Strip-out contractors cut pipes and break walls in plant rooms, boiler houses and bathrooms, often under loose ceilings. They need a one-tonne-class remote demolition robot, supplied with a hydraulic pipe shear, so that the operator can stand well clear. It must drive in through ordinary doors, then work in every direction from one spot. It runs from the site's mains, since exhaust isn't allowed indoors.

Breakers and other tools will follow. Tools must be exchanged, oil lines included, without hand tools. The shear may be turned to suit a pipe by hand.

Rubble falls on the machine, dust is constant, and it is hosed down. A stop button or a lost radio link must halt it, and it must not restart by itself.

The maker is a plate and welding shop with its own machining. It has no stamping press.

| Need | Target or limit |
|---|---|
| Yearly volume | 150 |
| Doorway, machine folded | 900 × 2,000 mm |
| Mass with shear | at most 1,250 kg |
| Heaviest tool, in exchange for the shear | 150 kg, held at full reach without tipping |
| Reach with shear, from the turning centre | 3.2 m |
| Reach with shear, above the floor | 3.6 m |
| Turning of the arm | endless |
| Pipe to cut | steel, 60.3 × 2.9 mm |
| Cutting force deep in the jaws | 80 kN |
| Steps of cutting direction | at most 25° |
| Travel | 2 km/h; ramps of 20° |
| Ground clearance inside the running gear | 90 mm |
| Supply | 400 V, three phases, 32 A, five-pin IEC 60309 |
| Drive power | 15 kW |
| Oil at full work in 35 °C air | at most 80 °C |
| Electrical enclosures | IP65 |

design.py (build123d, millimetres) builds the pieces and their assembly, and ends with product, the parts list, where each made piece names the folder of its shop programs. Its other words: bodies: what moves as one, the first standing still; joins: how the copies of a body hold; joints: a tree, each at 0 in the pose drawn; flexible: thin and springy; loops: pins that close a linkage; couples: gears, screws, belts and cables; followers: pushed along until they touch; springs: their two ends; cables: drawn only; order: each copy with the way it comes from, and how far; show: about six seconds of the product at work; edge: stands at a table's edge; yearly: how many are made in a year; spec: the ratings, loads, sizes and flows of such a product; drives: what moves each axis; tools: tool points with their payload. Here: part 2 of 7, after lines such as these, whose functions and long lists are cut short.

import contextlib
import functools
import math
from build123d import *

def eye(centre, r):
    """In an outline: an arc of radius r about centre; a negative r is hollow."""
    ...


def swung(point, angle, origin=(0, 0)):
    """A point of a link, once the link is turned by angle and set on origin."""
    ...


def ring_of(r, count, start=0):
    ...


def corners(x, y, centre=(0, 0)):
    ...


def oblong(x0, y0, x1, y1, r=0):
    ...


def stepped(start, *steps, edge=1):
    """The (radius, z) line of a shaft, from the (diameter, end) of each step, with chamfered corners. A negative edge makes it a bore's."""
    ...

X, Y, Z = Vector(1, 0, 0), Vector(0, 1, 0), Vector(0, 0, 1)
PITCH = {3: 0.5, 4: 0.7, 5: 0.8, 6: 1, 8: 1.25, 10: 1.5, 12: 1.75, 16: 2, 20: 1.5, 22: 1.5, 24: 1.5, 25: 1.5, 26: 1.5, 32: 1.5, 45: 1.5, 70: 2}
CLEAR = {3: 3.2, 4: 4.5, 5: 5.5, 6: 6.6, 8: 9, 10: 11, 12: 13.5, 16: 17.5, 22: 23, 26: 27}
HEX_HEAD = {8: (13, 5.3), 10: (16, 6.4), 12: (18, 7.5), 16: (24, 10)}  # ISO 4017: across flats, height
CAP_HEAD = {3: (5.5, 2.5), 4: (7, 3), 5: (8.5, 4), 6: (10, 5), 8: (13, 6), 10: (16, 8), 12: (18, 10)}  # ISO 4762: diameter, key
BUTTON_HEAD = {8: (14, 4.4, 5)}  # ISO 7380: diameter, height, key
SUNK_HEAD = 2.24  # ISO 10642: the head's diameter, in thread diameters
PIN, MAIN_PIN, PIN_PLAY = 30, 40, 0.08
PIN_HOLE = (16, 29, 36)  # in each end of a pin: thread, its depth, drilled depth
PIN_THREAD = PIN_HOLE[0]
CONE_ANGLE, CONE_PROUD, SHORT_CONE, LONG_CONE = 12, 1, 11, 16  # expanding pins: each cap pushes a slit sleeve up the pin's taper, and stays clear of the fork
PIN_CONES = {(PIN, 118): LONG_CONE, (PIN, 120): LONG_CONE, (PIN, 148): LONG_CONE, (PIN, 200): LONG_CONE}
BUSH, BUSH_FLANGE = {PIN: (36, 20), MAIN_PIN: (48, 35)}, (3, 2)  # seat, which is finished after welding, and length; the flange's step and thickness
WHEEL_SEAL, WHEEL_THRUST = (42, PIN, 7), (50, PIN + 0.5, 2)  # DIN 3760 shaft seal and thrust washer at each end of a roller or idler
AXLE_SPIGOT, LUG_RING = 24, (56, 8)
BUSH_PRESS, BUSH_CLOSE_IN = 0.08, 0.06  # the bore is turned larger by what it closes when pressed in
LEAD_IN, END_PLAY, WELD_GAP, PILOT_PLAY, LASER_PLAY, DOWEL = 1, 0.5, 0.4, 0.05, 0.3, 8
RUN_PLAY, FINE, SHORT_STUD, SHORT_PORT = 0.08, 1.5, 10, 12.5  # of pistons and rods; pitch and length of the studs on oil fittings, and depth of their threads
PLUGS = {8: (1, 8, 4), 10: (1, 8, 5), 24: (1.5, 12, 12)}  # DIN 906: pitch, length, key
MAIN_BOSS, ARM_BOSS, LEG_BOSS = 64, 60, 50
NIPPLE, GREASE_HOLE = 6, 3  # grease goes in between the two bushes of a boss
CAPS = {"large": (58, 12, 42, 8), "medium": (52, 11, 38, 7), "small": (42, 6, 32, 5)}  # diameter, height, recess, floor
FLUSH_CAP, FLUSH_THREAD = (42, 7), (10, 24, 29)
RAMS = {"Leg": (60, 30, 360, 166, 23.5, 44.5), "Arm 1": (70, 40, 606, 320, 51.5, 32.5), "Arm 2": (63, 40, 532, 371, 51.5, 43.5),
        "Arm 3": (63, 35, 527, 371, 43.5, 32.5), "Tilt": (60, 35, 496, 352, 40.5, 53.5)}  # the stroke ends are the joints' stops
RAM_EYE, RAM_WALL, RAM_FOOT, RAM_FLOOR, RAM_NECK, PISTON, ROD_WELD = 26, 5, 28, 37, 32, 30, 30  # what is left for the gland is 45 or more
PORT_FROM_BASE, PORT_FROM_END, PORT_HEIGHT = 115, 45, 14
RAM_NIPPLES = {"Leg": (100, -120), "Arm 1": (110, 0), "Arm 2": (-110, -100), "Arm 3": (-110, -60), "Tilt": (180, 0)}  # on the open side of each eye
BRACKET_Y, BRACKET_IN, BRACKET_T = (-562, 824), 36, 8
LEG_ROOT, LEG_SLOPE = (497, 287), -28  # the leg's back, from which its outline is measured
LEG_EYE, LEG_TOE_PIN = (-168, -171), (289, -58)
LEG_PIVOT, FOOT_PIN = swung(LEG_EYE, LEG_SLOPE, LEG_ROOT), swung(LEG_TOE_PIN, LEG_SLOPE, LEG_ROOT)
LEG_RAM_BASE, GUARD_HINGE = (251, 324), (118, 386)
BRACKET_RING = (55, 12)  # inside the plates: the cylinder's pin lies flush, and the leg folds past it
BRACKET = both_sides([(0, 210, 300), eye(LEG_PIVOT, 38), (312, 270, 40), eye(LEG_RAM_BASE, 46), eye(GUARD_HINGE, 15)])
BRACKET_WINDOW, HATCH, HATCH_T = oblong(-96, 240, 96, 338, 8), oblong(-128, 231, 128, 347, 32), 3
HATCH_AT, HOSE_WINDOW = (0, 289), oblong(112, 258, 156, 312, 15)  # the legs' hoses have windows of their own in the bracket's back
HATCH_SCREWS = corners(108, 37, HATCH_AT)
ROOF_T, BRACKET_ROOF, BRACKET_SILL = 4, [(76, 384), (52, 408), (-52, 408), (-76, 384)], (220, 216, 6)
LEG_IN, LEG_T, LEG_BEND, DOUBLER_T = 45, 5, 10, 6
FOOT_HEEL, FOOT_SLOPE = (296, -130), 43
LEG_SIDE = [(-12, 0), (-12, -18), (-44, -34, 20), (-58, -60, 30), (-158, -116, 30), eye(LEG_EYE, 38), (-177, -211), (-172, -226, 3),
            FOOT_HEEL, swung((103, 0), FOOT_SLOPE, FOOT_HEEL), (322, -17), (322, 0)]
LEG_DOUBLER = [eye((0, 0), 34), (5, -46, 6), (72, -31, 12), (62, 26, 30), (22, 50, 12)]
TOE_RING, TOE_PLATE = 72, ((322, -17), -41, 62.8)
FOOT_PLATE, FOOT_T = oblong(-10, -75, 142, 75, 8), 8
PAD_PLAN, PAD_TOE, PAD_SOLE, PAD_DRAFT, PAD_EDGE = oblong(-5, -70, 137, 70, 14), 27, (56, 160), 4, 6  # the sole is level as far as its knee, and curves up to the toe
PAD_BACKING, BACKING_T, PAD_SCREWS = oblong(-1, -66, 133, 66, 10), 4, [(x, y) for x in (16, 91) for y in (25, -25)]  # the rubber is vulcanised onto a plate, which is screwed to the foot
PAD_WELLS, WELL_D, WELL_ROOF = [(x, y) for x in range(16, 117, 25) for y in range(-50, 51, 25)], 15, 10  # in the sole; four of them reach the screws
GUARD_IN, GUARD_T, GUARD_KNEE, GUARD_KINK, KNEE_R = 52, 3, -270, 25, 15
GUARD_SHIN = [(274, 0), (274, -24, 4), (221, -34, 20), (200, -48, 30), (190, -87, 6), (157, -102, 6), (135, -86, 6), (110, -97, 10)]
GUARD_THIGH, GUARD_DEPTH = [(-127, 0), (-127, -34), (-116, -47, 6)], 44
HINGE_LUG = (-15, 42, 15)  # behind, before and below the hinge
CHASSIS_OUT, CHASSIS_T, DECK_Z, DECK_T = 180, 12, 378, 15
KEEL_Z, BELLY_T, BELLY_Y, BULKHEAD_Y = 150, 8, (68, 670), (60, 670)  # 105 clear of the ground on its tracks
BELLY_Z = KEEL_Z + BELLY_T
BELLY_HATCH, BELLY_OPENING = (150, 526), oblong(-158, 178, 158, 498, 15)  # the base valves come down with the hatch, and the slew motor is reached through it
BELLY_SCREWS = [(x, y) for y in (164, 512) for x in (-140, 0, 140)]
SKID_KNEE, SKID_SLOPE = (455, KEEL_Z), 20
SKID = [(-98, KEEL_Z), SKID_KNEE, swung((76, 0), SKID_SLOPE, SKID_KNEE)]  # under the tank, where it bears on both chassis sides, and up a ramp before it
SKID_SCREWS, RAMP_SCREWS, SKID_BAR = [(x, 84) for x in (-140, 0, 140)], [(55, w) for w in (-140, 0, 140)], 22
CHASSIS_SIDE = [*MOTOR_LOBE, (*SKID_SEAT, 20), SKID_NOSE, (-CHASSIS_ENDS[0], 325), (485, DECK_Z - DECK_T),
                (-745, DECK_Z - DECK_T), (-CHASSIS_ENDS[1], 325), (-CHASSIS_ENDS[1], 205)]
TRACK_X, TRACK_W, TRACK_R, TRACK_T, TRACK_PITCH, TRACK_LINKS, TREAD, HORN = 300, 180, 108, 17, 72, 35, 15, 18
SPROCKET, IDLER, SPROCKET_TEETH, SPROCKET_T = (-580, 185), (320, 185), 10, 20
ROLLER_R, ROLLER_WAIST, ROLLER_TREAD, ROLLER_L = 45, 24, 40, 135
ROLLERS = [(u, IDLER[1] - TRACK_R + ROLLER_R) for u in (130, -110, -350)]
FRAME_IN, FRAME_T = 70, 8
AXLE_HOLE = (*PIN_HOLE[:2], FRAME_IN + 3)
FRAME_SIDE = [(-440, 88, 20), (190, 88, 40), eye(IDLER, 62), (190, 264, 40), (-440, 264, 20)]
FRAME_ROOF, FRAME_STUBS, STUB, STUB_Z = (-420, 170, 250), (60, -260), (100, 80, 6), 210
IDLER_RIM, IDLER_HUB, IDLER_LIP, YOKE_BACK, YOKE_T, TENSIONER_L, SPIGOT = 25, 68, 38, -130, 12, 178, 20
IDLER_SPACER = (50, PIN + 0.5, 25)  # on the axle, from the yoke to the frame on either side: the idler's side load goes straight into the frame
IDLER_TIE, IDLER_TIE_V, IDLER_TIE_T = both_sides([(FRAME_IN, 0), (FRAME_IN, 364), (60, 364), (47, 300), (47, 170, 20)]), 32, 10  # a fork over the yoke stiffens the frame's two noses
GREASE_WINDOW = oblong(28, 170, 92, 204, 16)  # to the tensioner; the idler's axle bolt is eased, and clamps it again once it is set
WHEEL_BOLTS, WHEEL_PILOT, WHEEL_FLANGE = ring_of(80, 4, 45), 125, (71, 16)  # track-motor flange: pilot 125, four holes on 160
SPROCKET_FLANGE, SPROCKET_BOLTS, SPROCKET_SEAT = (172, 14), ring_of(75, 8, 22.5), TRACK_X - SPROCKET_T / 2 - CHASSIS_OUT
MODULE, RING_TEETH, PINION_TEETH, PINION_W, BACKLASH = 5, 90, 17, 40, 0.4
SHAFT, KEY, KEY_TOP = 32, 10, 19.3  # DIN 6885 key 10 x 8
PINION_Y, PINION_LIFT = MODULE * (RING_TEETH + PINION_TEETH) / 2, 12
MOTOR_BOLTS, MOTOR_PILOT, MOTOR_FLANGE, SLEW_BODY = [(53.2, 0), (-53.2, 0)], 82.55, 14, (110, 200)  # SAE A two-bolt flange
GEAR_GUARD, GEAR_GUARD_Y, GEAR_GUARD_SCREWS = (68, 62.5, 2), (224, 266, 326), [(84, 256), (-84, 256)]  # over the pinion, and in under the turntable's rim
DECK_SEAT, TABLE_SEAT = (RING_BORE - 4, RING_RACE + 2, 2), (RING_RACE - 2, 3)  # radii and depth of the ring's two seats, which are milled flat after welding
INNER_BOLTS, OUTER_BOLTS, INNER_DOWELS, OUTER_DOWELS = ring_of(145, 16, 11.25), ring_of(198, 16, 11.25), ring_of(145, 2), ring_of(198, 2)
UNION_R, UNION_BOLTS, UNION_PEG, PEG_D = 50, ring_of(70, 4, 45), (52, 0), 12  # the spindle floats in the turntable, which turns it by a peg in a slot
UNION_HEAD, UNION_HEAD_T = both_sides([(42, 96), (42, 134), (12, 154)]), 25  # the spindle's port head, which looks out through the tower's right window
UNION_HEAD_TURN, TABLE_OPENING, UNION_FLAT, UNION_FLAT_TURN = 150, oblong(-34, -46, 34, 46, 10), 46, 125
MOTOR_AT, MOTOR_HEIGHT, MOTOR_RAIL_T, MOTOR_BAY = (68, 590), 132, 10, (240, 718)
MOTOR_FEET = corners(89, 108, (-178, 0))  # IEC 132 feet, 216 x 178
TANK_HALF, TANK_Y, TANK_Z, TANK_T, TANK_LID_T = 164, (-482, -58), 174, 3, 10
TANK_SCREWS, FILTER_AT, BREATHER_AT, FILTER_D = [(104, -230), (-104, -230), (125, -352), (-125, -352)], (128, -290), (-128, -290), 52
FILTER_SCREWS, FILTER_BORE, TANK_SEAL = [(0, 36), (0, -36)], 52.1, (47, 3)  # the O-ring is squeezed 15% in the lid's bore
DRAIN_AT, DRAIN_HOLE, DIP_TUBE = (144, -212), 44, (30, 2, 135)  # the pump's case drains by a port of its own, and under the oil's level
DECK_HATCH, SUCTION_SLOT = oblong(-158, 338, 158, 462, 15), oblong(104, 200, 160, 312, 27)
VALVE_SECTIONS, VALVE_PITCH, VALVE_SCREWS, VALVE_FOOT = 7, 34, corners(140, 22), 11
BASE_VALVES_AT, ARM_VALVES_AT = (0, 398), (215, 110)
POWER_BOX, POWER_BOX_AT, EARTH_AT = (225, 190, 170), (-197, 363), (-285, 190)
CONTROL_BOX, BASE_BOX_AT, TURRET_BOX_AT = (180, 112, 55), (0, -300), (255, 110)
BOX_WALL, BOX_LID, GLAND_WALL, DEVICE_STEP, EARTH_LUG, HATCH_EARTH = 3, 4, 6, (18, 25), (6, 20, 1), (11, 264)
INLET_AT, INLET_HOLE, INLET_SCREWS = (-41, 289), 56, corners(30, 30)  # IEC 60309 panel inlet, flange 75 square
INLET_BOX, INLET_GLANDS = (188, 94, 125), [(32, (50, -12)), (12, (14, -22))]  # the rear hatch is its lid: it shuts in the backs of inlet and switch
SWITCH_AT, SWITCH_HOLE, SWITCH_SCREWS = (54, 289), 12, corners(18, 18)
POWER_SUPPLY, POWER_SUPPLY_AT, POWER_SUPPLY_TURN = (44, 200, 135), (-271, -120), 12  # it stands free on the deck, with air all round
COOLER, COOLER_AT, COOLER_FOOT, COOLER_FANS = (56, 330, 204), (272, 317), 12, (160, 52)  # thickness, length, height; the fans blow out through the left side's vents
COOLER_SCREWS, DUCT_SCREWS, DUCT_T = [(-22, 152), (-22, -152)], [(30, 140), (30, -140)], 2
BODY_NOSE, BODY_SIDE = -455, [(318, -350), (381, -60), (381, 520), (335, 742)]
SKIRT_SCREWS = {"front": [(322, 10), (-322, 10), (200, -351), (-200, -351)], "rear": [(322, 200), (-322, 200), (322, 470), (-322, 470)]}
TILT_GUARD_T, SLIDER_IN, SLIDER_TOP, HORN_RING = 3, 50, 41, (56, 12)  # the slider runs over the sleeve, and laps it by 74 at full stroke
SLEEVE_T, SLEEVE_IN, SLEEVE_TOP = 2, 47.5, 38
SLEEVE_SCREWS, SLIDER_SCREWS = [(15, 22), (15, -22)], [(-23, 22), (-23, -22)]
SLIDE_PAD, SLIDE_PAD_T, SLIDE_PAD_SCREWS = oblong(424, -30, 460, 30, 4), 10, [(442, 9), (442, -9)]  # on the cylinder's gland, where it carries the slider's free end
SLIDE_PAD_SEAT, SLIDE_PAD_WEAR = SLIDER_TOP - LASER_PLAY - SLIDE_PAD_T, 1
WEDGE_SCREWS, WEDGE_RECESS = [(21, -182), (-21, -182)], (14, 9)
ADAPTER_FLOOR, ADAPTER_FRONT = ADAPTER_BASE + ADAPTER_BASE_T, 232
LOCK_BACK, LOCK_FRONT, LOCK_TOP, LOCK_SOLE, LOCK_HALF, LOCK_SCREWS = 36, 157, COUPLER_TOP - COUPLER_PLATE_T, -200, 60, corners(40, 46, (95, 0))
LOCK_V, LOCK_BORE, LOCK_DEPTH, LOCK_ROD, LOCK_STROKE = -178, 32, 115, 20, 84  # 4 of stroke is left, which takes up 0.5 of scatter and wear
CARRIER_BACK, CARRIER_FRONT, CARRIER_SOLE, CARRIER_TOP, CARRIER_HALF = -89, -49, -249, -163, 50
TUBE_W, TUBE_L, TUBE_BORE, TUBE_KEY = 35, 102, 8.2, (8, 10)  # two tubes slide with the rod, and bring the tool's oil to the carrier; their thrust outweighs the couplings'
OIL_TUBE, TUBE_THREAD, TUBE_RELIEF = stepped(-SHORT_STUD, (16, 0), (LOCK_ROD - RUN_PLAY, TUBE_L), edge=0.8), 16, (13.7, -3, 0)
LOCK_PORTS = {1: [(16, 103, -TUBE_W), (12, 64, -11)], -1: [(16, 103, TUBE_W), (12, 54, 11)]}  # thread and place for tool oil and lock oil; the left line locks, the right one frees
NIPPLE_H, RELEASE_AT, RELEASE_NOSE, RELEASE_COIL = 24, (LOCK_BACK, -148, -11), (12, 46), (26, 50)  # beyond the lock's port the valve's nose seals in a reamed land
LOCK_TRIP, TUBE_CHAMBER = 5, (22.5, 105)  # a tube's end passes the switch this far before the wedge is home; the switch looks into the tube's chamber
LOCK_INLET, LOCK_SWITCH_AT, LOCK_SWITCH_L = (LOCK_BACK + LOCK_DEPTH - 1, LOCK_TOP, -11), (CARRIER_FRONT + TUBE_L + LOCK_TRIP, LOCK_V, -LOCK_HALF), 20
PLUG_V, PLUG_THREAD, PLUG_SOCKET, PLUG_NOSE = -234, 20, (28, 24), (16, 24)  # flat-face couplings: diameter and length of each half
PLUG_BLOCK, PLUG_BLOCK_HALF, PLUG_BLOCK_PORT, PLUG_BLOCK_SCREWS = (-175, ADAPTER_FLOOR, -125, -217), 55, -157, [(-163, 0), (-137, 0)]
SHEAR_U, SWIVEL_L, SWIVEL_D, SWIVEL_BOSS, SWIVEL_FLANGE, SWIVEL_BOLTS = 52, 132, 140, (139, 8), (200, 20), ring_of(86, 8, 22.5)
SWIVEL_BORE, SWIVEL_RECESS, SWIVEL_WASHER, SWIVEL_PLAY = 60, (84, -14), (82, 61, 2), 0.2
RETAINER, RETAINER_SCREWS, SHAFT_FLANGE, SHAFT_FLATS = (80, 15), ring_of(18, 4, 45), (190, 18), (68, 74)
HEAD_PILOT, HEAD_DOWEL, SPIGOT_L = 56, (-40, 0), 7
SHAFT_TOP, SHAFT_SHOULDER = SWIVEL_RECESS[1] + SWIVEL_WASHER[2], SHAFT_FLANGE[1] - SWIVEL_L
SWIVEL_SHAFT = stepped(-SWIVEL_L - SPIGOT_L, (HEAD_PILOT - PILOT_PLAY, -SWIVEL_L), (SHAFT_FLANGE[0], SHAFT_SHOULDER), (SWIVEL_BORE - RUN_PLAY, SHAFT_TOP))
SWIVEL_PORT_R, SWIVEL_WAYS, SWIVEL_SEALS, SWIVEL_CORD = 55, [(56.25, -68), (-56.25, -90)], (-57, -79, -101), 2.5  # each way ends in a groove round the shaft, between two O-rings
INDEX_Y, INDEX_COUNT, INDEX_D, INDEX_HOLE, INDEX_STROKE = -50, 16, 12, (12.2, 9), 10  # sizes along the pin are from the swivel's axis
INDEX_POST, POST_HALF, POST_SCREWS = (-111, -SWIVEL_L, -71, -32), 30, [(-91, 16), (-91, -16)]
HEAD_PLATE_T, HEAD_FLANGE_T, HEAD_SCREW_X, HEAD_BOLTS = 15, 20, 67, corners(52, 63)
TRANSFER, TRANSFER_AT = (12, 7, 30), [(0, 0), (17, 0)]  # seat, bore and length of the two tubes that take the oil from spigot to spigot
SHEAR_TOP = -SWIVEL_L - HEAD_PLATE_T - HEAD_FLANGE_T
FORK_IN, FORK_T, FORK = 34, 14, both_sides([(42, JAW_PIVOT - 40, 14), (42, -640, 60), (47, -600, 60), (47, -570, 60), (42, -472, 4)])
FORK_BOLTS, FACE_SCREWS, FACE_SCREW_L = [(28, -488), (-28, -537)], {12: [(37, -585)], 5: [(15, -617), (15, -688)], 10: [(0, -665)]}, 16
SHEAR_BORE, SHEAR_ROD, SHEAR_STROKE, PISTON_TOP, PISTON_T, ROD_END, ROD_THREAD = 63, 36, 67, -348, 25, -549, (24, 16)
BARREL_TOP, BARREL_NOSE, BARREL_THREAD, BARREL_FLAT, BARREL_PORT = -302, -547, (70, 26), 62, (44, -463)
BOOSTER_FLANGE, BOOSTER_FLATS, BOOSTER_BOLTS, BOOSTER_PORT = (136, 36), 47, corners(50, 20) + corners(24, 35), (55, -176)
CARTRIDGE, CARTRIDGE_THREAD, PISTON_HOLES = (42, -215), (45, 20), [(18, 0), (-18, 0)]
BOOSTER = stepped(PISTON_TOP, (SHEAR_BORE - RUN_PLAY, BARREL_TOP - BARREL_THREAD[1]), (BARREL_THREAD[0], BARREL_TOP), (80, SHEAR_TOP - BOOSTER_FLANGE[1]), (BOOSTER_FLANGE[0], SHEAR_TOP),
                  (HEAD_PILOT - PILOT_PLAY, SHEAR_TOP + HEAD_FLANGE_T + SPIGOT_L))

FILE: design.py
PISTON_SEAL, ROD_SEAL, ROD_WIPER, BARREL_RELIEF = (52, -362.6, -358.4), (44, -528, -521.7), (44, -544, -539), (70.5, -332, -328)  # grooves to ISO 7425-1, ISO 5597 and ISO 6195 A
SHEAR_PISTON = stepped(ROD_END - ROD_THREAD[1], (ROD_THREAD[0], ROD_END), (SHEAR_ROD - RUN_PLAY, PISTON_TOP - PISTON_T), (SHEAR_BORE - 0.2, PISTON_TOP))
ROD_RELIEF = (21.7, ROD_END - 3, ROD_END)
TRUNNION, TRUNNION_AT, TRUNNION_END = 40, (0, -516), 46  # the fork plates hang on the cylinder's trunnions, which take its thrust off the screws

# ---------------------------------------------------------------- oil ports
# outside diameters of hoses with bores of 6, 8, 10, 16 and 19: 26 l/min to an arm's cylinder and 65 l/min from the pump flow at 5.5 m/s, and return at 3.8
THIN_HOSE, LOOP_HOSE, HOSE, MAIN_HOSE, RETURN_HOSE = 11, 13, 15, 23, 27
SUPPLY = (MAIN_HOSE, THIN_HOSE, RETURN_HOSE)  # pressure, load signal, return
# ISO 8434-1 stud couplings with their hose ends: size, thread of pitch 1.5, across flats, length, an elbow's height, grams
FITTINGS = {THIN_HOSE: ("8L", 12, 17, 55, 20, 70), HOSE: ("12L", 16, 22, 65, 24, 130), MAIN_HOSE: ("18L", 22, 32, 78, 34, 290), RETURN_HOSE: ("22L", 26, 36, 85, 36, 400)}
STUD_L, PORT_DEPTH, STACKED = 12, 14, (66, 100, 20)
PORTS = {  # hose, mouth and outward way, in the unit's own axes
    "Valve bank": [*((d, (136, y, 95), (0, 0, 1)) for d, y in zip(SUPPLY, (-48, 0, 48))), *((d, (-136, -50, z), (0, -1, 0)) for d, z in zip(SUPPLY, STACKED))],
    "Arm valve bank": [(d, (136, -50, z), (0, -1, 0)) for d, z in zip(SUPPLY, STACKED)],
    "Rotary union": [(d, (*swung((UNION_FLAT, 0), UNION_FLAT_TURN), z), (*swung((1, 0), UNION_FLAT_TURN), 0)) for d, z in zip(SUPPLY, (-86, -54, -129))],
    "Rotary union spindle": [(d, (*swung((UNION_HEAD_T, y), UNION_HEAD_TURN), z), (*swung((1, 0), UNION_HEAD_TURN), 0)) for d, (y, z) in zip(SUPPLY, ((22, 116), (0, 142), (-22, 116)))],
    "Pump": [(MAIN_HOSE, (0, 62, 37), (0, 1, 0)), (MAIN_HOSE, (-56, 20, 107), (-1, 0, 0)), (THIN_HOSE, (-25, 84, 137), (-1, 0, 0))],  # the drain leaves at the top, so that the case stays full
    "Tank lid": [(MAIN_HOSE, (*DRAIN_AT, TANK_LID_T), (0, 0, 1))],
    "Coupling block": [(HOSE, (PLUG_BLOCK_PORT, PLUG_V, -s * PLUG_BLOCK_HALF), (0, 0, -s)) for s in (1, -1)],
    "Swivel housing": [(HOSE, (*swung((SWIVEL_PORT_R, 0), angle), SWIVEL_BOSS[1]), (0, 0, 1)) for angle, _ in SWIVEL_WAYS],
    "Booster housing": [(THIN_HOSE, (BOOSTER_PORT[0], 0, SHEAR_TOP - BOOSTER_FLANGE[1]), (0, 0, -1))],
    "Shear barrel": [(THIN_HOSE, (BARREL_PORT[0], 0, BARREL_PORT[1]), (1, 0, 0))],
}
OIL_WAY, CARRIER_WAY, SHAFT_END, BOOSTER_END = 9, -72, SWIVEL_SHAFT[0][1], BOOSTER[-1][1]
PLUGGED = {  # the plug's thread, then mouth, way in, diameter and depth of the drilling that it shuts
    "Lock block": [(8, LOCK_INLET, -Y, 4, 44), *((24, (LOCK_FRONT, LOCK_V, s * TUBE_W), -X, *TUBE_CHAMBER) for s in (1, -1))],
    "Coupling carrier": [(10, (CARRIER_WAY, CARRIER_TOP, s * TUBE_W), -Y, OIL_WAY - 1, CARRIER_TOP - PLUG_V) for s in (1, -1)],
    "Swivel housing": [(10, (*swung((SWIVEL_D / 2, 0), angle), z), -X.rotate(Axis.Z, angle), OIL_WAY - 1, 42) for angle, z in SWIVEL_WAYS],
    "Booster housing": [(10, (BOOSTER_FLANGE[0] / 2, 0, BOOSTER_PORT[1]), -X, 6, BOOSTER_FLANGE[0] / 2 - TRANSFER_AT[1][0])],
}
DRILLINGS = {  # mouth, way in, diameter and depth; a tapped one has its pitch as well
    "Lock block": [*(((u, LOCK_TOP, w), -Y, 10, 17.5, PITCH[10]) for u, w in LOCK_SCREWS), (LOCK_SWITCH_AT, Z, 12, SHORT_PORT, FINE),
                   (RELEASE_AT, X, 16, SHORT_PORT, FINE), (RELEASE_AT, X, *RELEASE_NOSE), (RELEASE_AT, X, 10, LOCK_DEPTH),
                   *(((u, LOCK_TOP, w), -Y, d, SHORT_PORT, FINE) for side in LOCK_PORTS.values() for d, u, w in side),
                   *(((u, LOCK_TOP, w), -Y, OIL_WAY if d == 16 else 4, 44) for d, u, w in (LOCK_PORTS[1][0], *LOCK_PORTS[-1]))],
    "Coupling carrier": [*(((CARRIER_BACK, v, w), X, 8, 16, PITCH[8]) for w, v in WEDGE_SCREWS),
                         *(((u, v, s * TUBE_W), way, *size) for u, v, way, d in ((CARRIER_FRONT, LOCK_V, -X, TUBE_THREAD), (CARRIER_BACK, PLUG_V, X, PLUG_THREAD))
                           for s in (1, -1) for size in ((d, SHORT_PORT, FINE), (OIL_WAY, abs(u - CARRIER_WAY) + 5)))],
    "Coupling block": [*(((u, ADAPTER_FLOOR, w), Y, 10, 17.5, PITCH[10]) for u, w in PLUG_BLOCK_SCREWS),
                       *(((PLUG_BLOCK[2], PLUG_V, s * TUBE_W), -X, *size) for s in (1, -1) for size in ((PLUG_THREAD, SHORT_PORT, FINE), (OIL_WAY, PLUG_BLOCK[2] - PLUG_BLOCK_PORT + 3)))],
    "Swivel housing": [*(((*swung((SWIVEL_PORT_R, 0), angle), SWIVEL_BOSS[1]), -Z, OIL_WAY, SWIVEL_BOSS[1] - z + 5) for angle, z in SWIVEL_WAYS),
                       *(((*centre, 0), -Z, 10, SWIVEL_FLANGE[1] + 3, PITCH[10]) for centre in SWIVEL_BOLTS),
                       *(((*mouth, INDEX_Y), -Vector(mouth).normalized(), *INDEX_HOLE) for mouth in ring_of(SWIVEL_D / 2, INDEX_COUNT))],
    "Swivel shaft": [*(((*centre, SHAFT_END), Z, TRANSFER[1], z - SHAFT_END + 5) for centre, (_, z) in zip(TRANSFER_AT, SWIVEL_WAYS)),
                     *(((SWIVEL_BORE / 2, 0, z), -X, 8, SWIVEL_BORE / 2 - x) for (x, _), (_, z) in zip(TRANSFER_AT, SWIVEL_WAYS)),
                     *(((*centre, SHAFT_TOP), -Z, 10, 23, PITCH[10]) for centre in RETAINER_SCREWS), ((*HEAD_DOWEL, -SWIVEL_L), Z, DOWEL + 0.1, 10),
                     *(((*centre, -SWIVEL_L), Z, 12, SHAFT_FLANGE[1] + 4, PITCH[12]) for centre in HEAD_BOLTS)],
    "Index post": [((x, -SWIVEL_L, z), Y, 12, 23, PITCH[12]) for x, z in POST_SCREWS],
    "Booster housing": [*(((*centre, BOOSTER_END), -Z, TRANSFER[1], BOOSTER_END - CARTRIDGE[1] + 1) for centre in TRANSFER_AT),
                        (PORTS["Booster housing"][0][1], Z, 5, BOOSTER_PORT[1] - SHEAR_TOP + BOOSTER_FLANGE[1] - 1),
                        *(((*centre, SHEAR_TOP), -Z, 12, 28, PITCH[12]) for centre in BOOSTER_BOLTS), ((*HEAD_DOWEL, SHEAR_TOP), -Z, DOWEL + 0.1, 10)],
    "Shear barrel": [((BARREL_PORT[0], 0, BARREL_PORT[1]), -X, 6, 26), *(((s * x, -s * FORK_IN, z), s * Y, 10, 18.5, PITCH[10]) for x, z in FORK_BOLTS for s in (1, -1))],
    "Shear piston": [((*centre, PISTON_TOP), -Z, 6, 6) for centre in PISTON_HOLES],  # for a pin spanner
}


# ================================================================ sketches and features that many pieces share
def outline(points):
    """A face from corners (x, y), rounded corners (x, y, r) and eyes, which go anticlockwise."""
    count, spots = len(points), [Vector(*p[:2]) for p in points]
    radii, runs, edges = [p[2] if len(p) == 4 else 0 for p in points], [], []
    for k in range(count):
        step = spots[(k + 1) % count] - spots[k]
        out = step.normalized().rotate(Axis.Z, -math.degrees(math.acos((radii[k] - radii[(k + 1) % count]) / step.length)))
        runs.append([spots[k] + out * radii[k], spots[(k + 1) % count] + out * radii[(k + 1) % count], out.rotate(Axis.Z, 90)])
    for k, p in enumerate(points):
        before, after = runs[k - 1], runs[k]
        if len(p) == 3 and p[2]:
            back = p[2] * math.tan(math.radians(before[2].get_angle(after[2])) / 2)
            before[1], after[0] = spots[k] - before[2] * back, spots[k] + after[2] * back
        if len(p) > 2 and p[2]:
            edges.append(Edge.make_tangent_arc(before[1], before[2], after[0]))
    face = Face(Wire(edges + [Edge.make_line(a, b) for a, b, _ in runs if (b - a).length > 1e-6]))
    return face if face.normal_at().Z > 0 else -face


def ribbon(points, t, r):
    """The section of a bent sheet: the metal lies left of the line through points, and r is the inside radius."""
    spots = [Vector(*p) for p in points]
    lefts = [(b - a).normalized().rotate(Axis.Z, 90) for a, b in zip(spots, spots[1:])]
    near, far = [], []
    for k, p in enumerate(spots):
        a, b = lefts[max(k - 1, 0)], lefts[min(k, len(lefts) - 1)]
        q, turn = p + (a + b) * (t / (1 + a.dot(b))), a.cross(b).Z
        near.append((p.X, p.Y, r + t * (turn > 0) if abs(turn) > 1e-9 else 0))
        far.append((q.X, q.Y, r + t * (turn < 0) if abs(turn) > 1e-9 else 0))
    return outline(near + far[::-1])


def disc(d, centre=(0, 0)):
    return Face(Wire.make_circle(d / 2, Plane((*centre, 0))))


def hexagon(flats):
    return outline(ring_of(flats / math.sqrt(3), 6))


def pad(face, start, end, plane=Plane.XY, mode=Mode.ADD):
    """Extrudes a sketch that lies on plane, from start to end along the plane's normal."""
    extrude(face.moved(plane.offset(start).location), end - start, dir=plane.z_dir, mode=mode)


def pocket(face, start, end, plane=Plane.XY):
    pad(face, start, end, plane, Mode.SUBTRACT)


def trim(face, plane=Plane.XY):
    pad(face, -2000, 2000, plane, Mode.INTERSECT)


def holes(d, centres, start=-2000, end=2000, plane=Plane.XY):
    extrude([disc(d, c).moved(plane.offset(start).location) for c in centres], end - start, dir=plane.z_dir, mode=Mode.SUBTRACT)


def spin(profile, mode=Mode.ADD):
    """Revolves a profile of (radius, z) about Z."""
    revolve(outline(profile).moved(Plane.XZ.location), Axis.Z, mode=mode)


def sunk_holes(d, centres, face, way=1, plane=Plane.XY, below=0):
    """Through holes for countersunk screws, whose heads lie flush with a face that looks along way, or below it."""
    holes(CLEAR[d], centres, *sorted((face, face - way * 40)), plane)
    r = SUNK_HEAD * d / 2 + below
    for centre in centres:
        seat = plane.location * Pos(*centre, face)
        revolve(outline([(0, 0), (r, 0), (0, -way * r)]).moved(seat * Plane.XZ.location), Axis.Z.located(seat), mode=Mode.SUBTRACT)


def sleeve(bore, d, length, lead=LEAD_IN, edge=0.5):
    """The profile of a tube from z = 0, with a lead-in at both mouths."""
    a, b = bore / 2, d / 2
    return [(a + lead, 0), (b - edge, 0), (b, edge), (b, length - edge), (b - edge, length), (a + lead, length), (a, length - lead), (a, lead)]


def pilot(bore, start, end, plane=Plane.XY):
    """A spigot with a lead-in, which centres a part in a bore."""
    r, lead = (bore - PILOT_PLAY) / 2, math.copysign(LEAD_IN, end - start)
    profile = outline([(0, start), (r, start), (r, end - lead), (r - LEAD_IN, end), (0, end)])
    revolve(profile.moved(plane.location * Plane.XZ.location), Axis.Z.located(plane.location))


def channel(half, t, r, depth, top=0):
    """The section of a channel that is open downward, for the plane ALONG; half is its inside."""
    return ribbon([(half + t, top - depth), (half + t, top), (-half - t, top), (-half - t, top - depth)], t, r)


def gear(teeth):
    """Involute teeth of 20 degrees, one of them on +X."""
    pitch, pressure = MODULE * teeth / 2, math.radians(20)
    base, root, tip = pitch * math.cos(pressure), pitch - 1.25 * MODULE, pitch + MODULE
    involute = lambda a: math.tan(a) - a
    half = lambda r: math.degrees((math.pi * MODULE / 2 - BACKLASH) / 2 / pitch + involute(pressure) - involute(math.acos(min(base / r, 1))))
    start, flare, edges = max(base, root), 1.4 if base > root else 1, []
    for k in range(teeth):
        spot = lambda r, side, k=k: Vector(*swung((r, 0), 360 * k / teeth + side * half(r)))
        for side in (-1, 1):
            edges.append(Edge.make_three_point_arc(*(spot(r, side) for r in (start, (start + tip) / 2, tip))))
            if start > root:
                edges.append(Edge.make_three_point_arc(spot(root, side * flare), spot(root + 1.5, side * 1.05), spot(start, side)))
        edges += [Edge.make_line(spot(tip, -1), spot(tip, 1)), Edge.make_line(spot(root, flare), spot(root, -flare, k + 1))]
    return Face(Wire(edges))


def shifted(points, by):
    return [(p[0] + by[0], p[1] + by[1]) for p in points]


ORIGIN = [(0, 0)]
ALONG = Plane((0, 0, 0), (0, 0, -1), (1, 0, 0))  # a section across X, with Y up
UPRIGHT = Plane((0, 0, 0), (1, 0, 0), (0, 1, 0))  # a section across Y
SIDE = Plane((0, 0, 0), (0, -1, 0), (-1, 0, 0))  # (forward, up), seen from the robot's right


def oil_ports(unit):
    for hose, mouth, way in PORTS[unit]:
        holes(FITTINGS[hose][1], ORIGIN, -PORT_DEPTH, 0, Plane(mouth, z_dir=way))


def drillings(piece):
    """All that is drilled into a piece: its ports, its plugged ways and the rest."""
    return [*((mouth, -Vector(way), FITTINGS[hose][1], PORT_DEPTH + 0.5, FINE) for hose, mouth, way in PORTS.get(piece, ())), *DRILLINGS[piece],
            *((mouth, way, *size) for d, mouth, way, *bore in PLUGGED.get(piece, ()) for size in ((d, PLUGS[d][1] + 0.5, PLUGS[d][0]), bore))]


def drill(piece):
    for mouth, way, d, depth, *pitch in drillings(piece):
        core, drilled, seat = (d - sum(pitch)) / 2, depth + 2 * sum(pitch), Plane(mouth, z_dir=way).location
        profile = dict.fromkeys([(0, 0), (d / 2, 0), (d / 2, depth), (core, depth), (core, drilled), (0, drilled + 0.6 * core)])
        revolve(outline(list(profile)).moved(seat * Plane.XZ.location), Axis.Z.located(seat), mode=Mode.SUBTRACT)


def grooves(d, *sizes):
    """Turned grooves (root diameter, start, end) that open toward the diameter d."""
    for root, start, end in sizes:
        spin(oblong(root / 2, start, d / 2, end), Mode.SUBTRACT)


def plate(points, t, *drilled, windows=()):
    """A flat piece: its outline, then (diameter, centres) for each size of hole."""
    with BuildPart() as piece:
        pad(outline(points), 0, t)
        for window in windows:
            pocket(outline(window), 0, t)
        for d, centres in drilled:
            holes(d, centres)
    return piece.part


def washer(d, bore, t):
    with BuildPart() as piece:
        pad(disc(d), 0, t)
        holes(bore, ORIGIN)
    return piece.part


def strip(points, t, r, half):
    with BuildPart() as piece:
        pad(ribbon(points, t, r), -half, half)
    return piece.part


# ================================================================ standard parts
def make_screw(standard, d, length):
    with BuildPart() as screw:
        pad(disc(d), -length, 0)
        if standard == "ISO4017":
            flats, height = HEX_HEAD[d]
            pad(hexagon(flats), 0, height)
            spin([(flats / 2 - 0.5, height), (flats, height), (flats, height - 0.3 * flats)], Mode.SUBTRACT)
        elif standard == "ISO4762":
            pad(disc(CAP_HEAD[d][0]), 0, d)
            pocket(hexagon(CAP_HEAD[d][1]), d / 2, d)
        elif standard == "ISO10642":
            spin([(0, 0), (SUNK_HEAD * d / 2, 0), (0, -SUNK_HEAD * d / 2)])
            pocket(hexagon(round(0.63 * d)), -0.4 * d, 0)
        else:
            across, height, key = BUTTON_HEAD[d]
            spin([(0, 0), (across / 2, 0), (across / 2, height, 0.8 * height), (0, height)])
            pocket(hexagon(key), height / 2, height)
    return screw.part


def make_dowel(d, length):
    with BuildPart() as dowel:
        pad(disc(d), 0, length)
        chamfer(dowel.edges().filter_by(GeomType.CIRCLE), d / 10)
    return dowel.part


def make_nut(d, flats, height, depth=None):
    with BuildPart() as nut:
        pad(hexagon(flats), 0, height)
        holes(d, ORIGIN, 0, depth or height)
    return nut.part


def make_fitting(hose, elbow=False):
    """Its stud points down from z = 0; an elbow swivels on the stud, and is drawn toward +X."""
    _, thread, flats, length, height, _ = FITTINGS[hose]
    leg = ALONG.shift_origin((0, 0, height)).rotated((90, 0, 0)) if elbow else Plane.XY
    with BuildPart() as fitting:
        pad(disc(thread), -STUD_L, height)
        pad(hexagon(flats), 0, height / 3)
        pad(disc(thread + 2), -thread / 2 - 1 if elbow else 0, length, leg)
        pad(hexagon(flats), 0.22 * length, 0.45 * length, leg)
        pad(disc(hose + 6), length / 2, length, leg)
    return fitting.part


# ================================================================ pivots
def tapped_bore(d, depth, drilled):
    """The profile of a blind tapped hole, from the drill's point to its mouth at z = 0."""
    core = (d - PITCH[d]) / 2
    return [(0, drilled + core * math.tan(math.radians(20))), (core, drilled), (core, depth), (d / 2, depth), (d / 2, 0)]


def cone_length(d, length):
    return PIN_CONES.get((d, length), SHORT_CONE)


def make_pin(d, length, thread=PIN_HOLE):
    r, cone = (d - PIN_PLAY) / 2, cone_length(d, length) + 1
    end = [*tapped_bore(*thread), (r - cone * math.tan(math.radians(CONE_ANGLE)), 0), (r, cone)]
    with BuildPart() as pin:
        spin(end + [(x, length - z) for x, z in end[::-1]])
    return pin.part


def make_cone_sleeve(d, length):
    """The pin's end lies on z = 0."""
    taper = lambda z: ((d - PIN_PLAY) / 2 - (length + 1 + z) * math.tan(math.radians(CONE_ANGLE)), z)
    with BuildPart() as cone:
        spin([taper(CONE_PROUD - length), (d / 2, CONE_PROUD - length), (d / 2, CONE_PROUD), taper(CONE_PROUD)])
        pocket(outline(oblong(0, -0.5, d, 0.5)), -length, length)
    return cone.part


def make_axle():
    """Its spigot lies in a slot of the inner frame plate; grease comes in through the bolt in its outer end."""
    r, spigot, length = (PIN - PIN_PLAY) / 2, AXLE_SPIGOT / 2, 2 * FRAME_IN
    with BuildPart() as axle:
        spin([*tapped_bore(*AXLE_HOLE), (r - LEAD_IN, 0), (r, 2 * LEAD_IN), (r, length - LEAD_IN), (r - LEAD_IN, length), (spigot, length),
              (spigot, length + FRAME_T - LEAD_IN), (spigot - LEAD_IN, length + FRAME_T), (0, length + FRAME_T)])
        holes(GREASE_HOLE, [(0, FRAME_IN)], 0, r, Plane.YZ)
    return axle.part


def make_grease_bolt():
    with BuildPart() as bolt:
        add(make_screw("ISO4017", PIN_THREAD, 30))
        spin([(0, -30), (2, -30), (2, 7), (4, 10), (0, 10)], Mode.SUBTRACT)
    return bolt.part


def make_flush_cap():
    (d, t), hole, head = FLUSH_CAP, CLEAR[10] / 2, SUNK_HEAD * 10 / 2
    with BuildPart() as cap:
        spin([(hole, 0), (d / 2, 0), (d / 2, t - 0.5), (d / 2 - 0.5, t), (head, t), (hole, t - head + hole)])
    return cap.part


def make_cap(size):
    d, height, recess, floor = CAPS[size]
    hole, edge = CLEAR[PIN_THREAD] / 2, height / 4
    with BuildPart() as cap:
        spin([(hole, 0), (d / 2, 0), (d / 2, height - edge), (d / 2 - edge, height), (recess / 2, height), (recess / 2 - 1, floor), (hole, floor)])
    return cap.part


def make_bush(d):
    (seat, length), t = BUSH[d], BUSH_FLANGE[1]
    bore, r, flange = (d + BUSH_CLOSE_IN) / 2, (seat + BUSH_PRESS) / 2, seat / 2 + BUSH_FLANGE[0] - 0.4
    with BuildPart() as bush:
        spin([(bore + 0.6, 0), (flange, 0), (flange, t), (r, t), (r, length - 0.6), (r - 0.6, length), (bore + 0.6, length), (bore, length - 0.6), (bore, 0.6)])
    return bush.part


def bush_seats(pin, length, seal=0):
    """The profile of a bore from z = length down to 0, stepped at both ends for a bush's flange and a seal."""
    seat, step = BUSH[pin][0] / 2, BUSH[pin][0] / 2 + BUSH_FLANGE[0]
    end = [(seat, seal + BUSH_FLANGE[1] + 0.8), (seat + 0.8, seal + BUSH_FLANGE[1]), (step, seal + BUSH_FLANGE[1]), (step, 0.5), (step + 0.5, 0)]
    return [(r, length - z) for r, z in end[::-1]] + end


def make_boss(pin, d, length, seal=0):
    with BuildPart() as boss:
        spin([(d / 2 - 0.5, 0), (d / 2, 0.5), (d / 2, length - 0.5), (d / 2 - 0.5, length), *bush_seats(pin, length, seal)])
        if not seal:
            holes(NIPPLE, [(0, length / 2)], 0, d, Plane.YZ)
    return boss.part


def make_nipple():
    with BuildPart() as nipple:  # DIN 71412 A
        spin([(0, -5), (NIPPLE / 2, -5), (NIPPLE / 2, 0), (3.4, 3), (2, 6), (3.25, 8), (2, 10), (0, 10)])
        pad(hexagon(8), 0, 3)
    return nipple.part


def make_angle_nipple():
    with BuildPart() as nipple:  # DIN 71412 C
        pad(disc(NIPPLE), -5, 0)
        pad(hexagon(9), 0, 12)
        pad(disc(6, (0, 8)), 0, 14, Plane.YZ)
    return nipple.part


# ================================================================ cylinders
def nipple_plane(angle):
    return Plane(Rot(0, 0, angle) * ALONG.location)


def bushed_eye(half, angle):
    spin([(r, z - half) for r, z in [(0, 0), (0, 2 * half), *bush_seats(PIN, 2 * half)]], Mode.SUBTRACT)
    holes(NIPPLE, ORIGIN, 0, RAM_EYE, nipple_plane(angle))


def make_barrel(kind):
    """Along X from its eye: honed tube, gland, load-holding valve and the pipe to the rod side."""
    bore, rod, closed, stroke, half, _ = RAMS[kind]
    r, end = bore / 2 + RAM_WALL, closed - RAM_NECK
    top = SLEEVE_IN - 1 if kind == "Tilt" else r + PORT_HEIGHT
    ports = {"Leg": Plane.XZ, "Arm 1": UPRIGHT}.get(kind, Plane.XY)
    with BuildPart() as barrel:
        pad(disc(2 * r), RAM_FOOT, end, ALONG)
        chamfer(barrel.edges().filter_by(GeomType.CIRCLE), 3)
        pad(disc(2 * RAM_EYE), -half, half)
        pad(outline(oblong(0, -18, RAM_FOOT + 1, 18)), -18, 18)
        pad(outline(oblong(PORT_FROM_BASE - 25, -12, PORT_FROM_BASE + 25, 12, 3)), r - 4, top, ports)
        pad(disc(22, (end - PORT_FROM_END, 0)), r - 4, top, ports)
        pad(disc(10), PORT_FROM_BASE, end - PORT_FROM_END, Plane(ports.z_dir * (top - 5), z_dir=(1, 0, 0)))
        if kind == "Tilt":
            pad(outline(oblong(4, 0, 26, SLEEVE_TOP)), -34, 34)
            holes(8, SLEEVE_SCREWS, SLEEVE_TOP - 16, SLEEVE_TOP, UPRIGHT)
            pocket(outline(oblong(SLIDE_PAD[0][0] - 1, SLIDE_PAD_SEAT, end, r)), -r, r)
            holes(5, SLIDE_PAD_SCREWS, SLIDE_PAD_SEAT - 10, SLIDE_PAD_SEAT, UPRIGHT)
        pocket(disc(bore), RAM_FLOOR, RAM_FLOOR + PISTON + stroke, ALONG)
        pocket(disc(rod + 0.1), RAM_FLOOR, end, ALONG)
        bushed_eye(half, RAM_NIPPLES[kind][0])
    return barrel.part


def make_rod(kind):
    """Back along X from its eye to the piston."""
    bore, d, closed = RAMS[kind][:3]
    with BuildPart() as rod:
        pad(disc(d), RAM_FLOOR - closed, -ROD_WELD, ALONG)
        pad(disc(bore - 0.1), RAM_FLOOR - closed, RAM_FLOOR + PISTON - closed, ALONG)
    return rod.part

def make_rod_eye(kind):
    d, half = RAMS[kind][1], RAMS[kind][5]
    with BuildPart() as head:
        pad(disc(2 * RAM_EYE), -half, half)
        pad(disc(d + 2), -ROD_WELD, -10, ALONG)
        if kind == "Tilt":
            pad(outline(oblong(-ROD_WELD, 0, -12, SLIDER_TOP)), -34, 34)
            holes(8, SLIDER_SCREWS, SLIDER_TOP - 16, SLIDER_TOP, UPRIGHT)
        bushed_eye(half, RAM_NIPPLES[kind][1])
    return head.part


# ================================================================ outriggers
def pair(point):
    return [point, (-point[0], point[1])]


def make_bracket_plate(face):
    bores = [(LEG_BOSS + WELD_GAP, pair(LEG_PIVOT)), (FLUSH_CAP[0] + 1, pair(LEG_RAM_BASE)), (CLEAR[10] - 0.5, pair(GUARD_HINGE))]
    hoses = [] if face else [HOSE_WINDOW, [(-x, z, r) for x, z, r in HOSE_WINDOW]]
    return plate(BRACKET, BRACKET_T, *bores, *[(CLEAR[10], HATCH_SCREWS)] * face, windows=[BRACKET_WINDOW, *hoses])


def make_bracket_ring():
    return washer(BRACKET_RING[0], PIN, BRACKET_RING[1])


def make_bracket_roof():
    return strip(BRACKET_ROOF, ROOF_T, 2 * ROOF_T, BRACKET_IN)


def make_bracket_sill():
    return plate(oblong(-BRACKET_SILL[0], -BRACKET_IN, BRACKET_SILL[0], BRACKET_IN), BRACKET_SILL[2])


def make_hatch(inlet):
    fittings = [(INLET_HOLE, [INLET_AT]), (CLEAR[5], shifted(INLET_SCREWS, INLET_AT)), (SWITCH_HOLE, [SWITCH_AT]), (CLEAR[4], shifted(SWITCH_SCREWS, SWITCH_AT)),
                (CLEAR[6], [HATCH_EARTH]), (CLEAR[4], shifted(lid_screws(INLET_BOX), HATCH_AT))]
    return plate(HATCH, HATCH_T, (CLEAR[10], HATCH_SCREWS), *fittings * inlet)


def make_leg_half(hand):
    out = LEG_IN + LEG_T  # the deep channel is two angles, welded along the back
    with BuildPart() as half:
        pad(ribbon([(0, 0), (-out, 0), (-out, -240)], LEG_T, LEG_BEND), -220, 380, ALONG)
        trim(outline(LEG_SIDE))
        holes(PIN, [LEG_EYE, LEG_TOE_PIN])
        if hand < 0:
            mirror(about=Plane.XY, mode=Mode.REPLACE)
    return half.part


def make_leg_doubler():
    return plate(LEG_DOUBLER, DOUBLER_T, (PIN, ORIGIN))


def make_toe_ring():
    return washer(TOE_RING, PIN, DOUBLER_T)


def make_toe_plate():
    return plate(oblong(0, -LEG_IN, TOE_PLATE[2], LEG_IN), LEG_T)


def make_foot_plate():
    return plate(FOOT_PLATE, FOOT_T, (8, PAD_SCREWS))


def make_pad_backing():
    return plate(PAD_BACKING, BACKING_T, (CLEAR[8], PAD_SCREWS))


def make_foot_pad():
    """A rubber pad under the foot plate; its sole is level when the leg is down."""
    tilt = LEG_SLOPE + FOOT_SLOPE
    height = swung(swung((0, -FOOT_T), FOOT_SLOPE, FOOT_HEEL), LEG_SLOPE, LEG_ROOT)[1]
    sole = lambda x: (x, -(height + x * math.sin(math.radians(tilt))) / math.cos(math.radians(tilt)))
    with BuildPart() as foot:
        extrude(-outline(PAD_PLAN), 50, taper=PAD_DRAFT)
        trim(outline([sole(-20), (*sole(PAD_SOLE[0]), PAD_SOLE[1]), (FOOT_PLATE[1][0], -PAD_TOE), (150, 5), (-20, 5)]), Plane.XZ)
        fillet([e for e in foot.edges() if e.bounding_box().max.Z < -1 and not (e.length > 100 and 0 < e.center().X < 120)], PAD_EDGE)
        pocket(outline(PAD_BACKING), -BACKING_T, 0)
        for centre in PAD_WELLS:
            with Locations((*centre, -BACKING_T - WELL_ROOF * (centre not in PAD_SCREWS))):
                Cone(WELL_D / 2 + 1.5, WELL_D / 2, 70, align=(Align.CENTER, Align.CENTER, Align.MAX), mode=Mode.SUBTRACT)
    return foot.part


def make_leg_guard():
    """A channel with a knee at the origin; the notches in its sides close as it is bent."""
    knee, lean = KNEE_R * math.tan(math.radians(GUARD_KINK / 2)), math.tan(math.radians(GUARD_KINK / 2))
    notch = [(GUARD_DEPTH * lean + 0.3, -GUARD_DEPTH), (knee, 2 - KNEE_R), (knee, 0)]
    with BuildPart() as thigh:
        pad(channel(GUARD_IN, GUARD_T, GUARD_T, 110), -140, 0, ALONG)
        trim(outline(GUARD_THIGH + [(-x, y) for x, y in notch]))
    with BuildPart() as guard:
        pad(channel(GUARD_IN, GUARD_T, GUARD_T, 110), 0, 280, ALONG)
        trim(outline(GUARD_SHIN + notch))
        pad(ribbon([(20, 0), (0, 0), swung((-20, 0), GUARD_KINK)], GUARD_T, KNEE_R - GUARD_T), 2 * GUARD_T - GUARD_IN, GUARD_IN - 2 * GUARD_T)
        add(thigh.part.rotate(Axis.Z, GUARD_KINK))
    return guard.part


GUARD_AT = swung((GUARD_KNEE, GUARD_T), LEG_SLOPE, LEG_ROOT)
LUG_TOP = swung((GUARD_AT[0] - GUARD_HINGE[0], GUARD_AT[1] - GUARD_HINGE[1]), -LEG_SLOPE - GUARD_KINK)[1] - GUARD_T


def make_guard_lug():
    back, front, below = HINGE_LUG
    with BuildPart() as lug:
        pad(channel(BRACKET_IN - END_PLAY - GUARD_T, GUARD_T, GUARD_T, LUG_TOP + below, LUG_TOP), back, front, ALONG)
        trim(outline([(back, LUG_TOP), (back, -below, 8), (front, -below, 8), (front, LUG_TOP)]))
        holes(CLEAR[10] - 0.5, ORIGIN)
    return lug.part


# ================================================================ chassis and tracks
def body_plan(inset=0.0):
    """The fixed body seen from above, at the foot of its covers."""
    right, left = [Vector(x, y) for x, y in BODY_SIDE], [Vector(-x, y) for x, y in BODY_SIDE[::-1]]
    rim = Wire([*(Edge.make_line(a, b) for a, b in zip(right + left, right[1:] + left)), Edge.make_three_point_arc(left[-1], (0, BODY_NOSE), right[0])])
    face = Face(rim.offset_2d(-inset, Kind.INTERSECTION) if inset else rim)
    return face if face.normal_at().Z > 0 else -face


def box_screws(size):
    """The two screws that hold an enclosure down, in lugs outside its seal."""
    return pair((size[0] / 2 + 8, 24)) if size is CONTROL_BOX else [(-62, size[1] / 2 + 8), (-20, -size[1] / 2 - 8)]


def lid_screws(size):
    return corners(size[0] / 2 - 7, size[1] / 2 - 7)


def make_chassis_side():
    return plate(CHASSIS_SIDE, CHASSIS_T, (WHEEL_PILOT + LASER_PLAY, [SPROCKET]), (12, shifted(WHEEL_BOLTS, SPROCKET)))


def deck_blank():
    with BuildPart() as deck:
        pad(body_plan(44), 0, DECK_T)
        pad(outline(oblong(-CHASSIS_OUT - 8, -485, CHASSIS_OUT + 8, 745, 8)), 0, DECK_T)
        pad(outline(oblong(-MOTOR_BAY[0] + 5, 600, MOTOR_BAY[0] - 5, 745, 8)), 0, DECK_T)
        pocket(outline(DECK_HATCH), 0, DECK_T)
        pocket(outline(SUCTION_SLOT), 0, DECK_T)
        holes(DRAIN_HOLE, [DRAIN_AT])
        holes(2 * UNION_R, ORIGIN)
        holes(MOTOR_PILOT, [(0, PINION_Y)])
        holes(DOWEL, INNER_DOWELS)
        holes(CLEAR[12], shifted(MOTOR_BOLTS, (0, PINION_Y)))
        holes(FILTER_D + 3, [FILTER_AT, BREATHER_AT])
        holes(CLEAR[10], TANK_SCREWS + shifted(MOTOR_FEET, MOTOR_AT))
        holes(12, INNER_BOLTS)
        holes(10, UNION_BOLTS)
        holes(8, [*SKIRT_SCREWS["front"], *SKIRT_SCREWS["rear"], *shifted(COOLER_SCREWS, COOLER_AT), *stay_screws()])
        holes(6, [*shifted(FILTER_SCREWS, FILTER_AT), *shifted(FILTER_SCREWS, BREATHER_AT), *shifted(box_screws(POWER_BOX), POWER_BOX_AT),
                  *turned_on(box_screws(CONTROL_BOX), BASE_BOX_AT, 180), *GEAR_GUARD_SCREWS, EARTH_AT,
                  *turned_on(device_screws(POWER_SUPPLY[1]), POWER_SUPPLY_AT, POWER_SUPPLY_TURN)])
    return deck.part


def make_deck():
    inner, outer, depth = DECK_SEAT
    with BuildPart() as deck:
        add(deck_blank())
        spin(oblong(inner, DECK_T - depth, outer, DECK_T), Mode.SUBTRACT)
    return deck.part


CHASSIS_IN = CHASSIS_OUT - CHASSIS_T
HATCH_HALF, RAMP = CHASSIS_IN - 3, SIDE.location * Pos(SKID_KNEE) * Rot(0, 0, SKID_SLOPE) * UPRIGHT.location


def make_bulkhead():
    return plate(oblong(-CHASSIS_IN, BELLY_Z, CHASSIS_IN, DECK_Z - DECK_T), 8, windows=[oblong(-140, 185, 140, 335, 30)])


def make_belly_plate():
    return plate(oblong(-CHASSIS_IN, BELLY_Y[0], CHASSIS_IN, BELLY_Y[1]), BELLY_T, (8, BELLY_SCREWS + SKID_SCREWS), windows=[BELLY_OPENING])


def make_belly_hatch():
    with BuildPart() as hatch:
        pad(outline(oblong(-HATCH_HALF, BELLY_HATCH[0], HATCH_HALF, BELLY_HATCH[1], 8)), 0, BELLY_T)
        sunk_holes(8, BELLY_SCREWS, 0, -1)
        holes(8, shifted(VALVE_SCREWS, BASE_VALVES_AT))
    return hatch.part


def make_skid_plate():
    with BuildPart() as skid:
        pad(ribbon(SKID, BELLY_T, 18), -CHASSIS_OUT, CHASSIS_OUT, SIDE)
        sunk_holes(8, RAMP_SCREWS, 0, -1, Plane(RAMP))
        sunk_holes(8, SKID_SCREWS, KEEL_Z, -1)
    return skid.part


def make_skid_bar():
    with BuildPart() as bar:
        pad(outline(corners(SKID_BAR / 2, SKID_BAR / 2)), -CHASSIS_IN, CHASSIS_IN)
        holes(8, [(0, w) for _, w in RAMP_SCREWS], plane=UPRIGHT)
    return bar.part


def make_frame_stub():
    w, h, wall = STUB
    with BuildPart() as stub:
        pad(outline(oblong(-w / 2, -h / 2, w / 2, h / 2, 2 * wall)), 0, TRACK_X - FRAME_IN - FRAME_T - CHASSIS_OUT)
        pocket(outline(oblong(wall - w / 2, wall - h / 2, w / 2 - wall, h / 2 - wall, wall)), 0, 100)
    return stub.part


def make_frame_side():
    r = CLEAR[PIN_THREAD] / 2
    return plate(FRAME_SIDE, FRAME_T, (2 * r, ROLLERS), windows=[oblong(IDLER[0] - 40, IDLER[1] - r, IDLER[0] + 25, IDLER[1] + r, r), GREASE_WINDOW])


def make_inner_frame_side():
    """Its slots are open, so that every axle is screwed from the outside only."""
    r = AXLE_SPIGOT / 2 + 0.15
    slots = [[eye((u, v - 0.15), r), eye((u, 0), r)] for u, v in ROLLERS] + [[eye((IDLER[0] + u, IDLER[1]), r) for u in (-32, 100)]]
    return plate(FRAME_SIDE, FRAME_T, windows=[*slots, oblong(IDLER[0] + IDLER_LIP, 0, IDLER[0] + 100, IDLER[1])])


def make_frame_roof():
    return plate(oblong(FRAME_ROOF[0], -FRAME_IN, FRAME_ROOF[1], FRAME_IN), FRAME_T)


def make_tensioner_seat():
    return plate(oblong(-FRAME_IN, -45, FRAME_IN, FRAME_ROOF[2] - IDLER[1]), YOKE_T, (SPIGOT + 0.3, ORIGIN))


def make_idler_tie():
    return plate(IDLER_TIE, IDLER_TIE_T)


def make_idler_spacer():
    d, bore, length = IDLER_SPACER
    with BuildPart() as spacer:
        spin(sleeve(bore, d, length))
    return spacer.part


def make_yoke_cheek():
    return plate([(YOKE_BACK, -24), eye((0, 0), 28), (YOKE_BACK, 24)], FRAME_T, (PIN + 0.2, ORIGIN))


def make_yoke_back():
    return plate(oblong(END_PLAY - FRAME_IN, -30, FRAME_IN - END_PLAY, 30, 4), YOKE_T, (CLEAR[16], ORIGIN))


def make_tensioner():
    with BuildPart() as unit:
        spin([(0, -YOKE_T), (SPIGOT / 2, -YOKE_T), (SPIGOT / 2, 0), (28, 0), (28, 85), (22, 85), (22, 150), (15, 150), (15, TENSIONER_L), (0, TENSIONER_L)])
        holes(16, ORIGIN, TENSIONER_L - 24, TENSIONER_L)
    return unit.part


def make_idler():
    with BuildPart() as idler:
        pad(disc(2 * TRACK_R), 0, IDLER_RIM)
        holes(ARM_BOSS + WELD_GAP, ORIGIN)
        holes(32, ring_of(72, 5, 90))
    return idler.part


def make_idler_hub():
    return make_boss(PIN, ARM_BOSS, IDLER_HUB, WHEEL_SEAL[2])


def make_roller():
    end = ROLLER_L / 2
    half = [(ROLLER_WAIST, ROLLER_TREAD), (ROLLER_R, ROLLER_TREAD), (ROLLER_R, end - 2), (ROLLER_R - 2, end)]
    with BuildPart() as roller:
        spin([(r, -z) for r, z in half[::-1]] + half + [(r, z - end) for r, z in bush_seats(PIN, ROLLER_L, WHEEL_SEAL[2])])
    return roller.part


def make_sprocket():
    with BuildPart() as sprocket:
        pad(disc(2 * TRACK_R), 0, SPROCKET_T)
        for k in range(SPROCKET_TEETH):
            tooth = [(TRACK_R - 4, -15), (TRACK_R + 16, -7, 4), (TRACK_R + 16, 7, 4), (TRACK_R - 4, 15)]
            pad(outline(tooth).rotate(Axis.Z, 90 + 360 * k / SPROCKET_TEETH), 0, SPROCKET_T)
        holes(WHEEL_PILOT + LASER_PLAY, ORIGIN)
        holes(CLEAR[10], SPROCKET_BOLTS)
    return sprocket.part


def keyway(length):
    pocket(outline(oblong(0, -KEY / 2, KEY_TOP, KEY / 2)), 0, length)
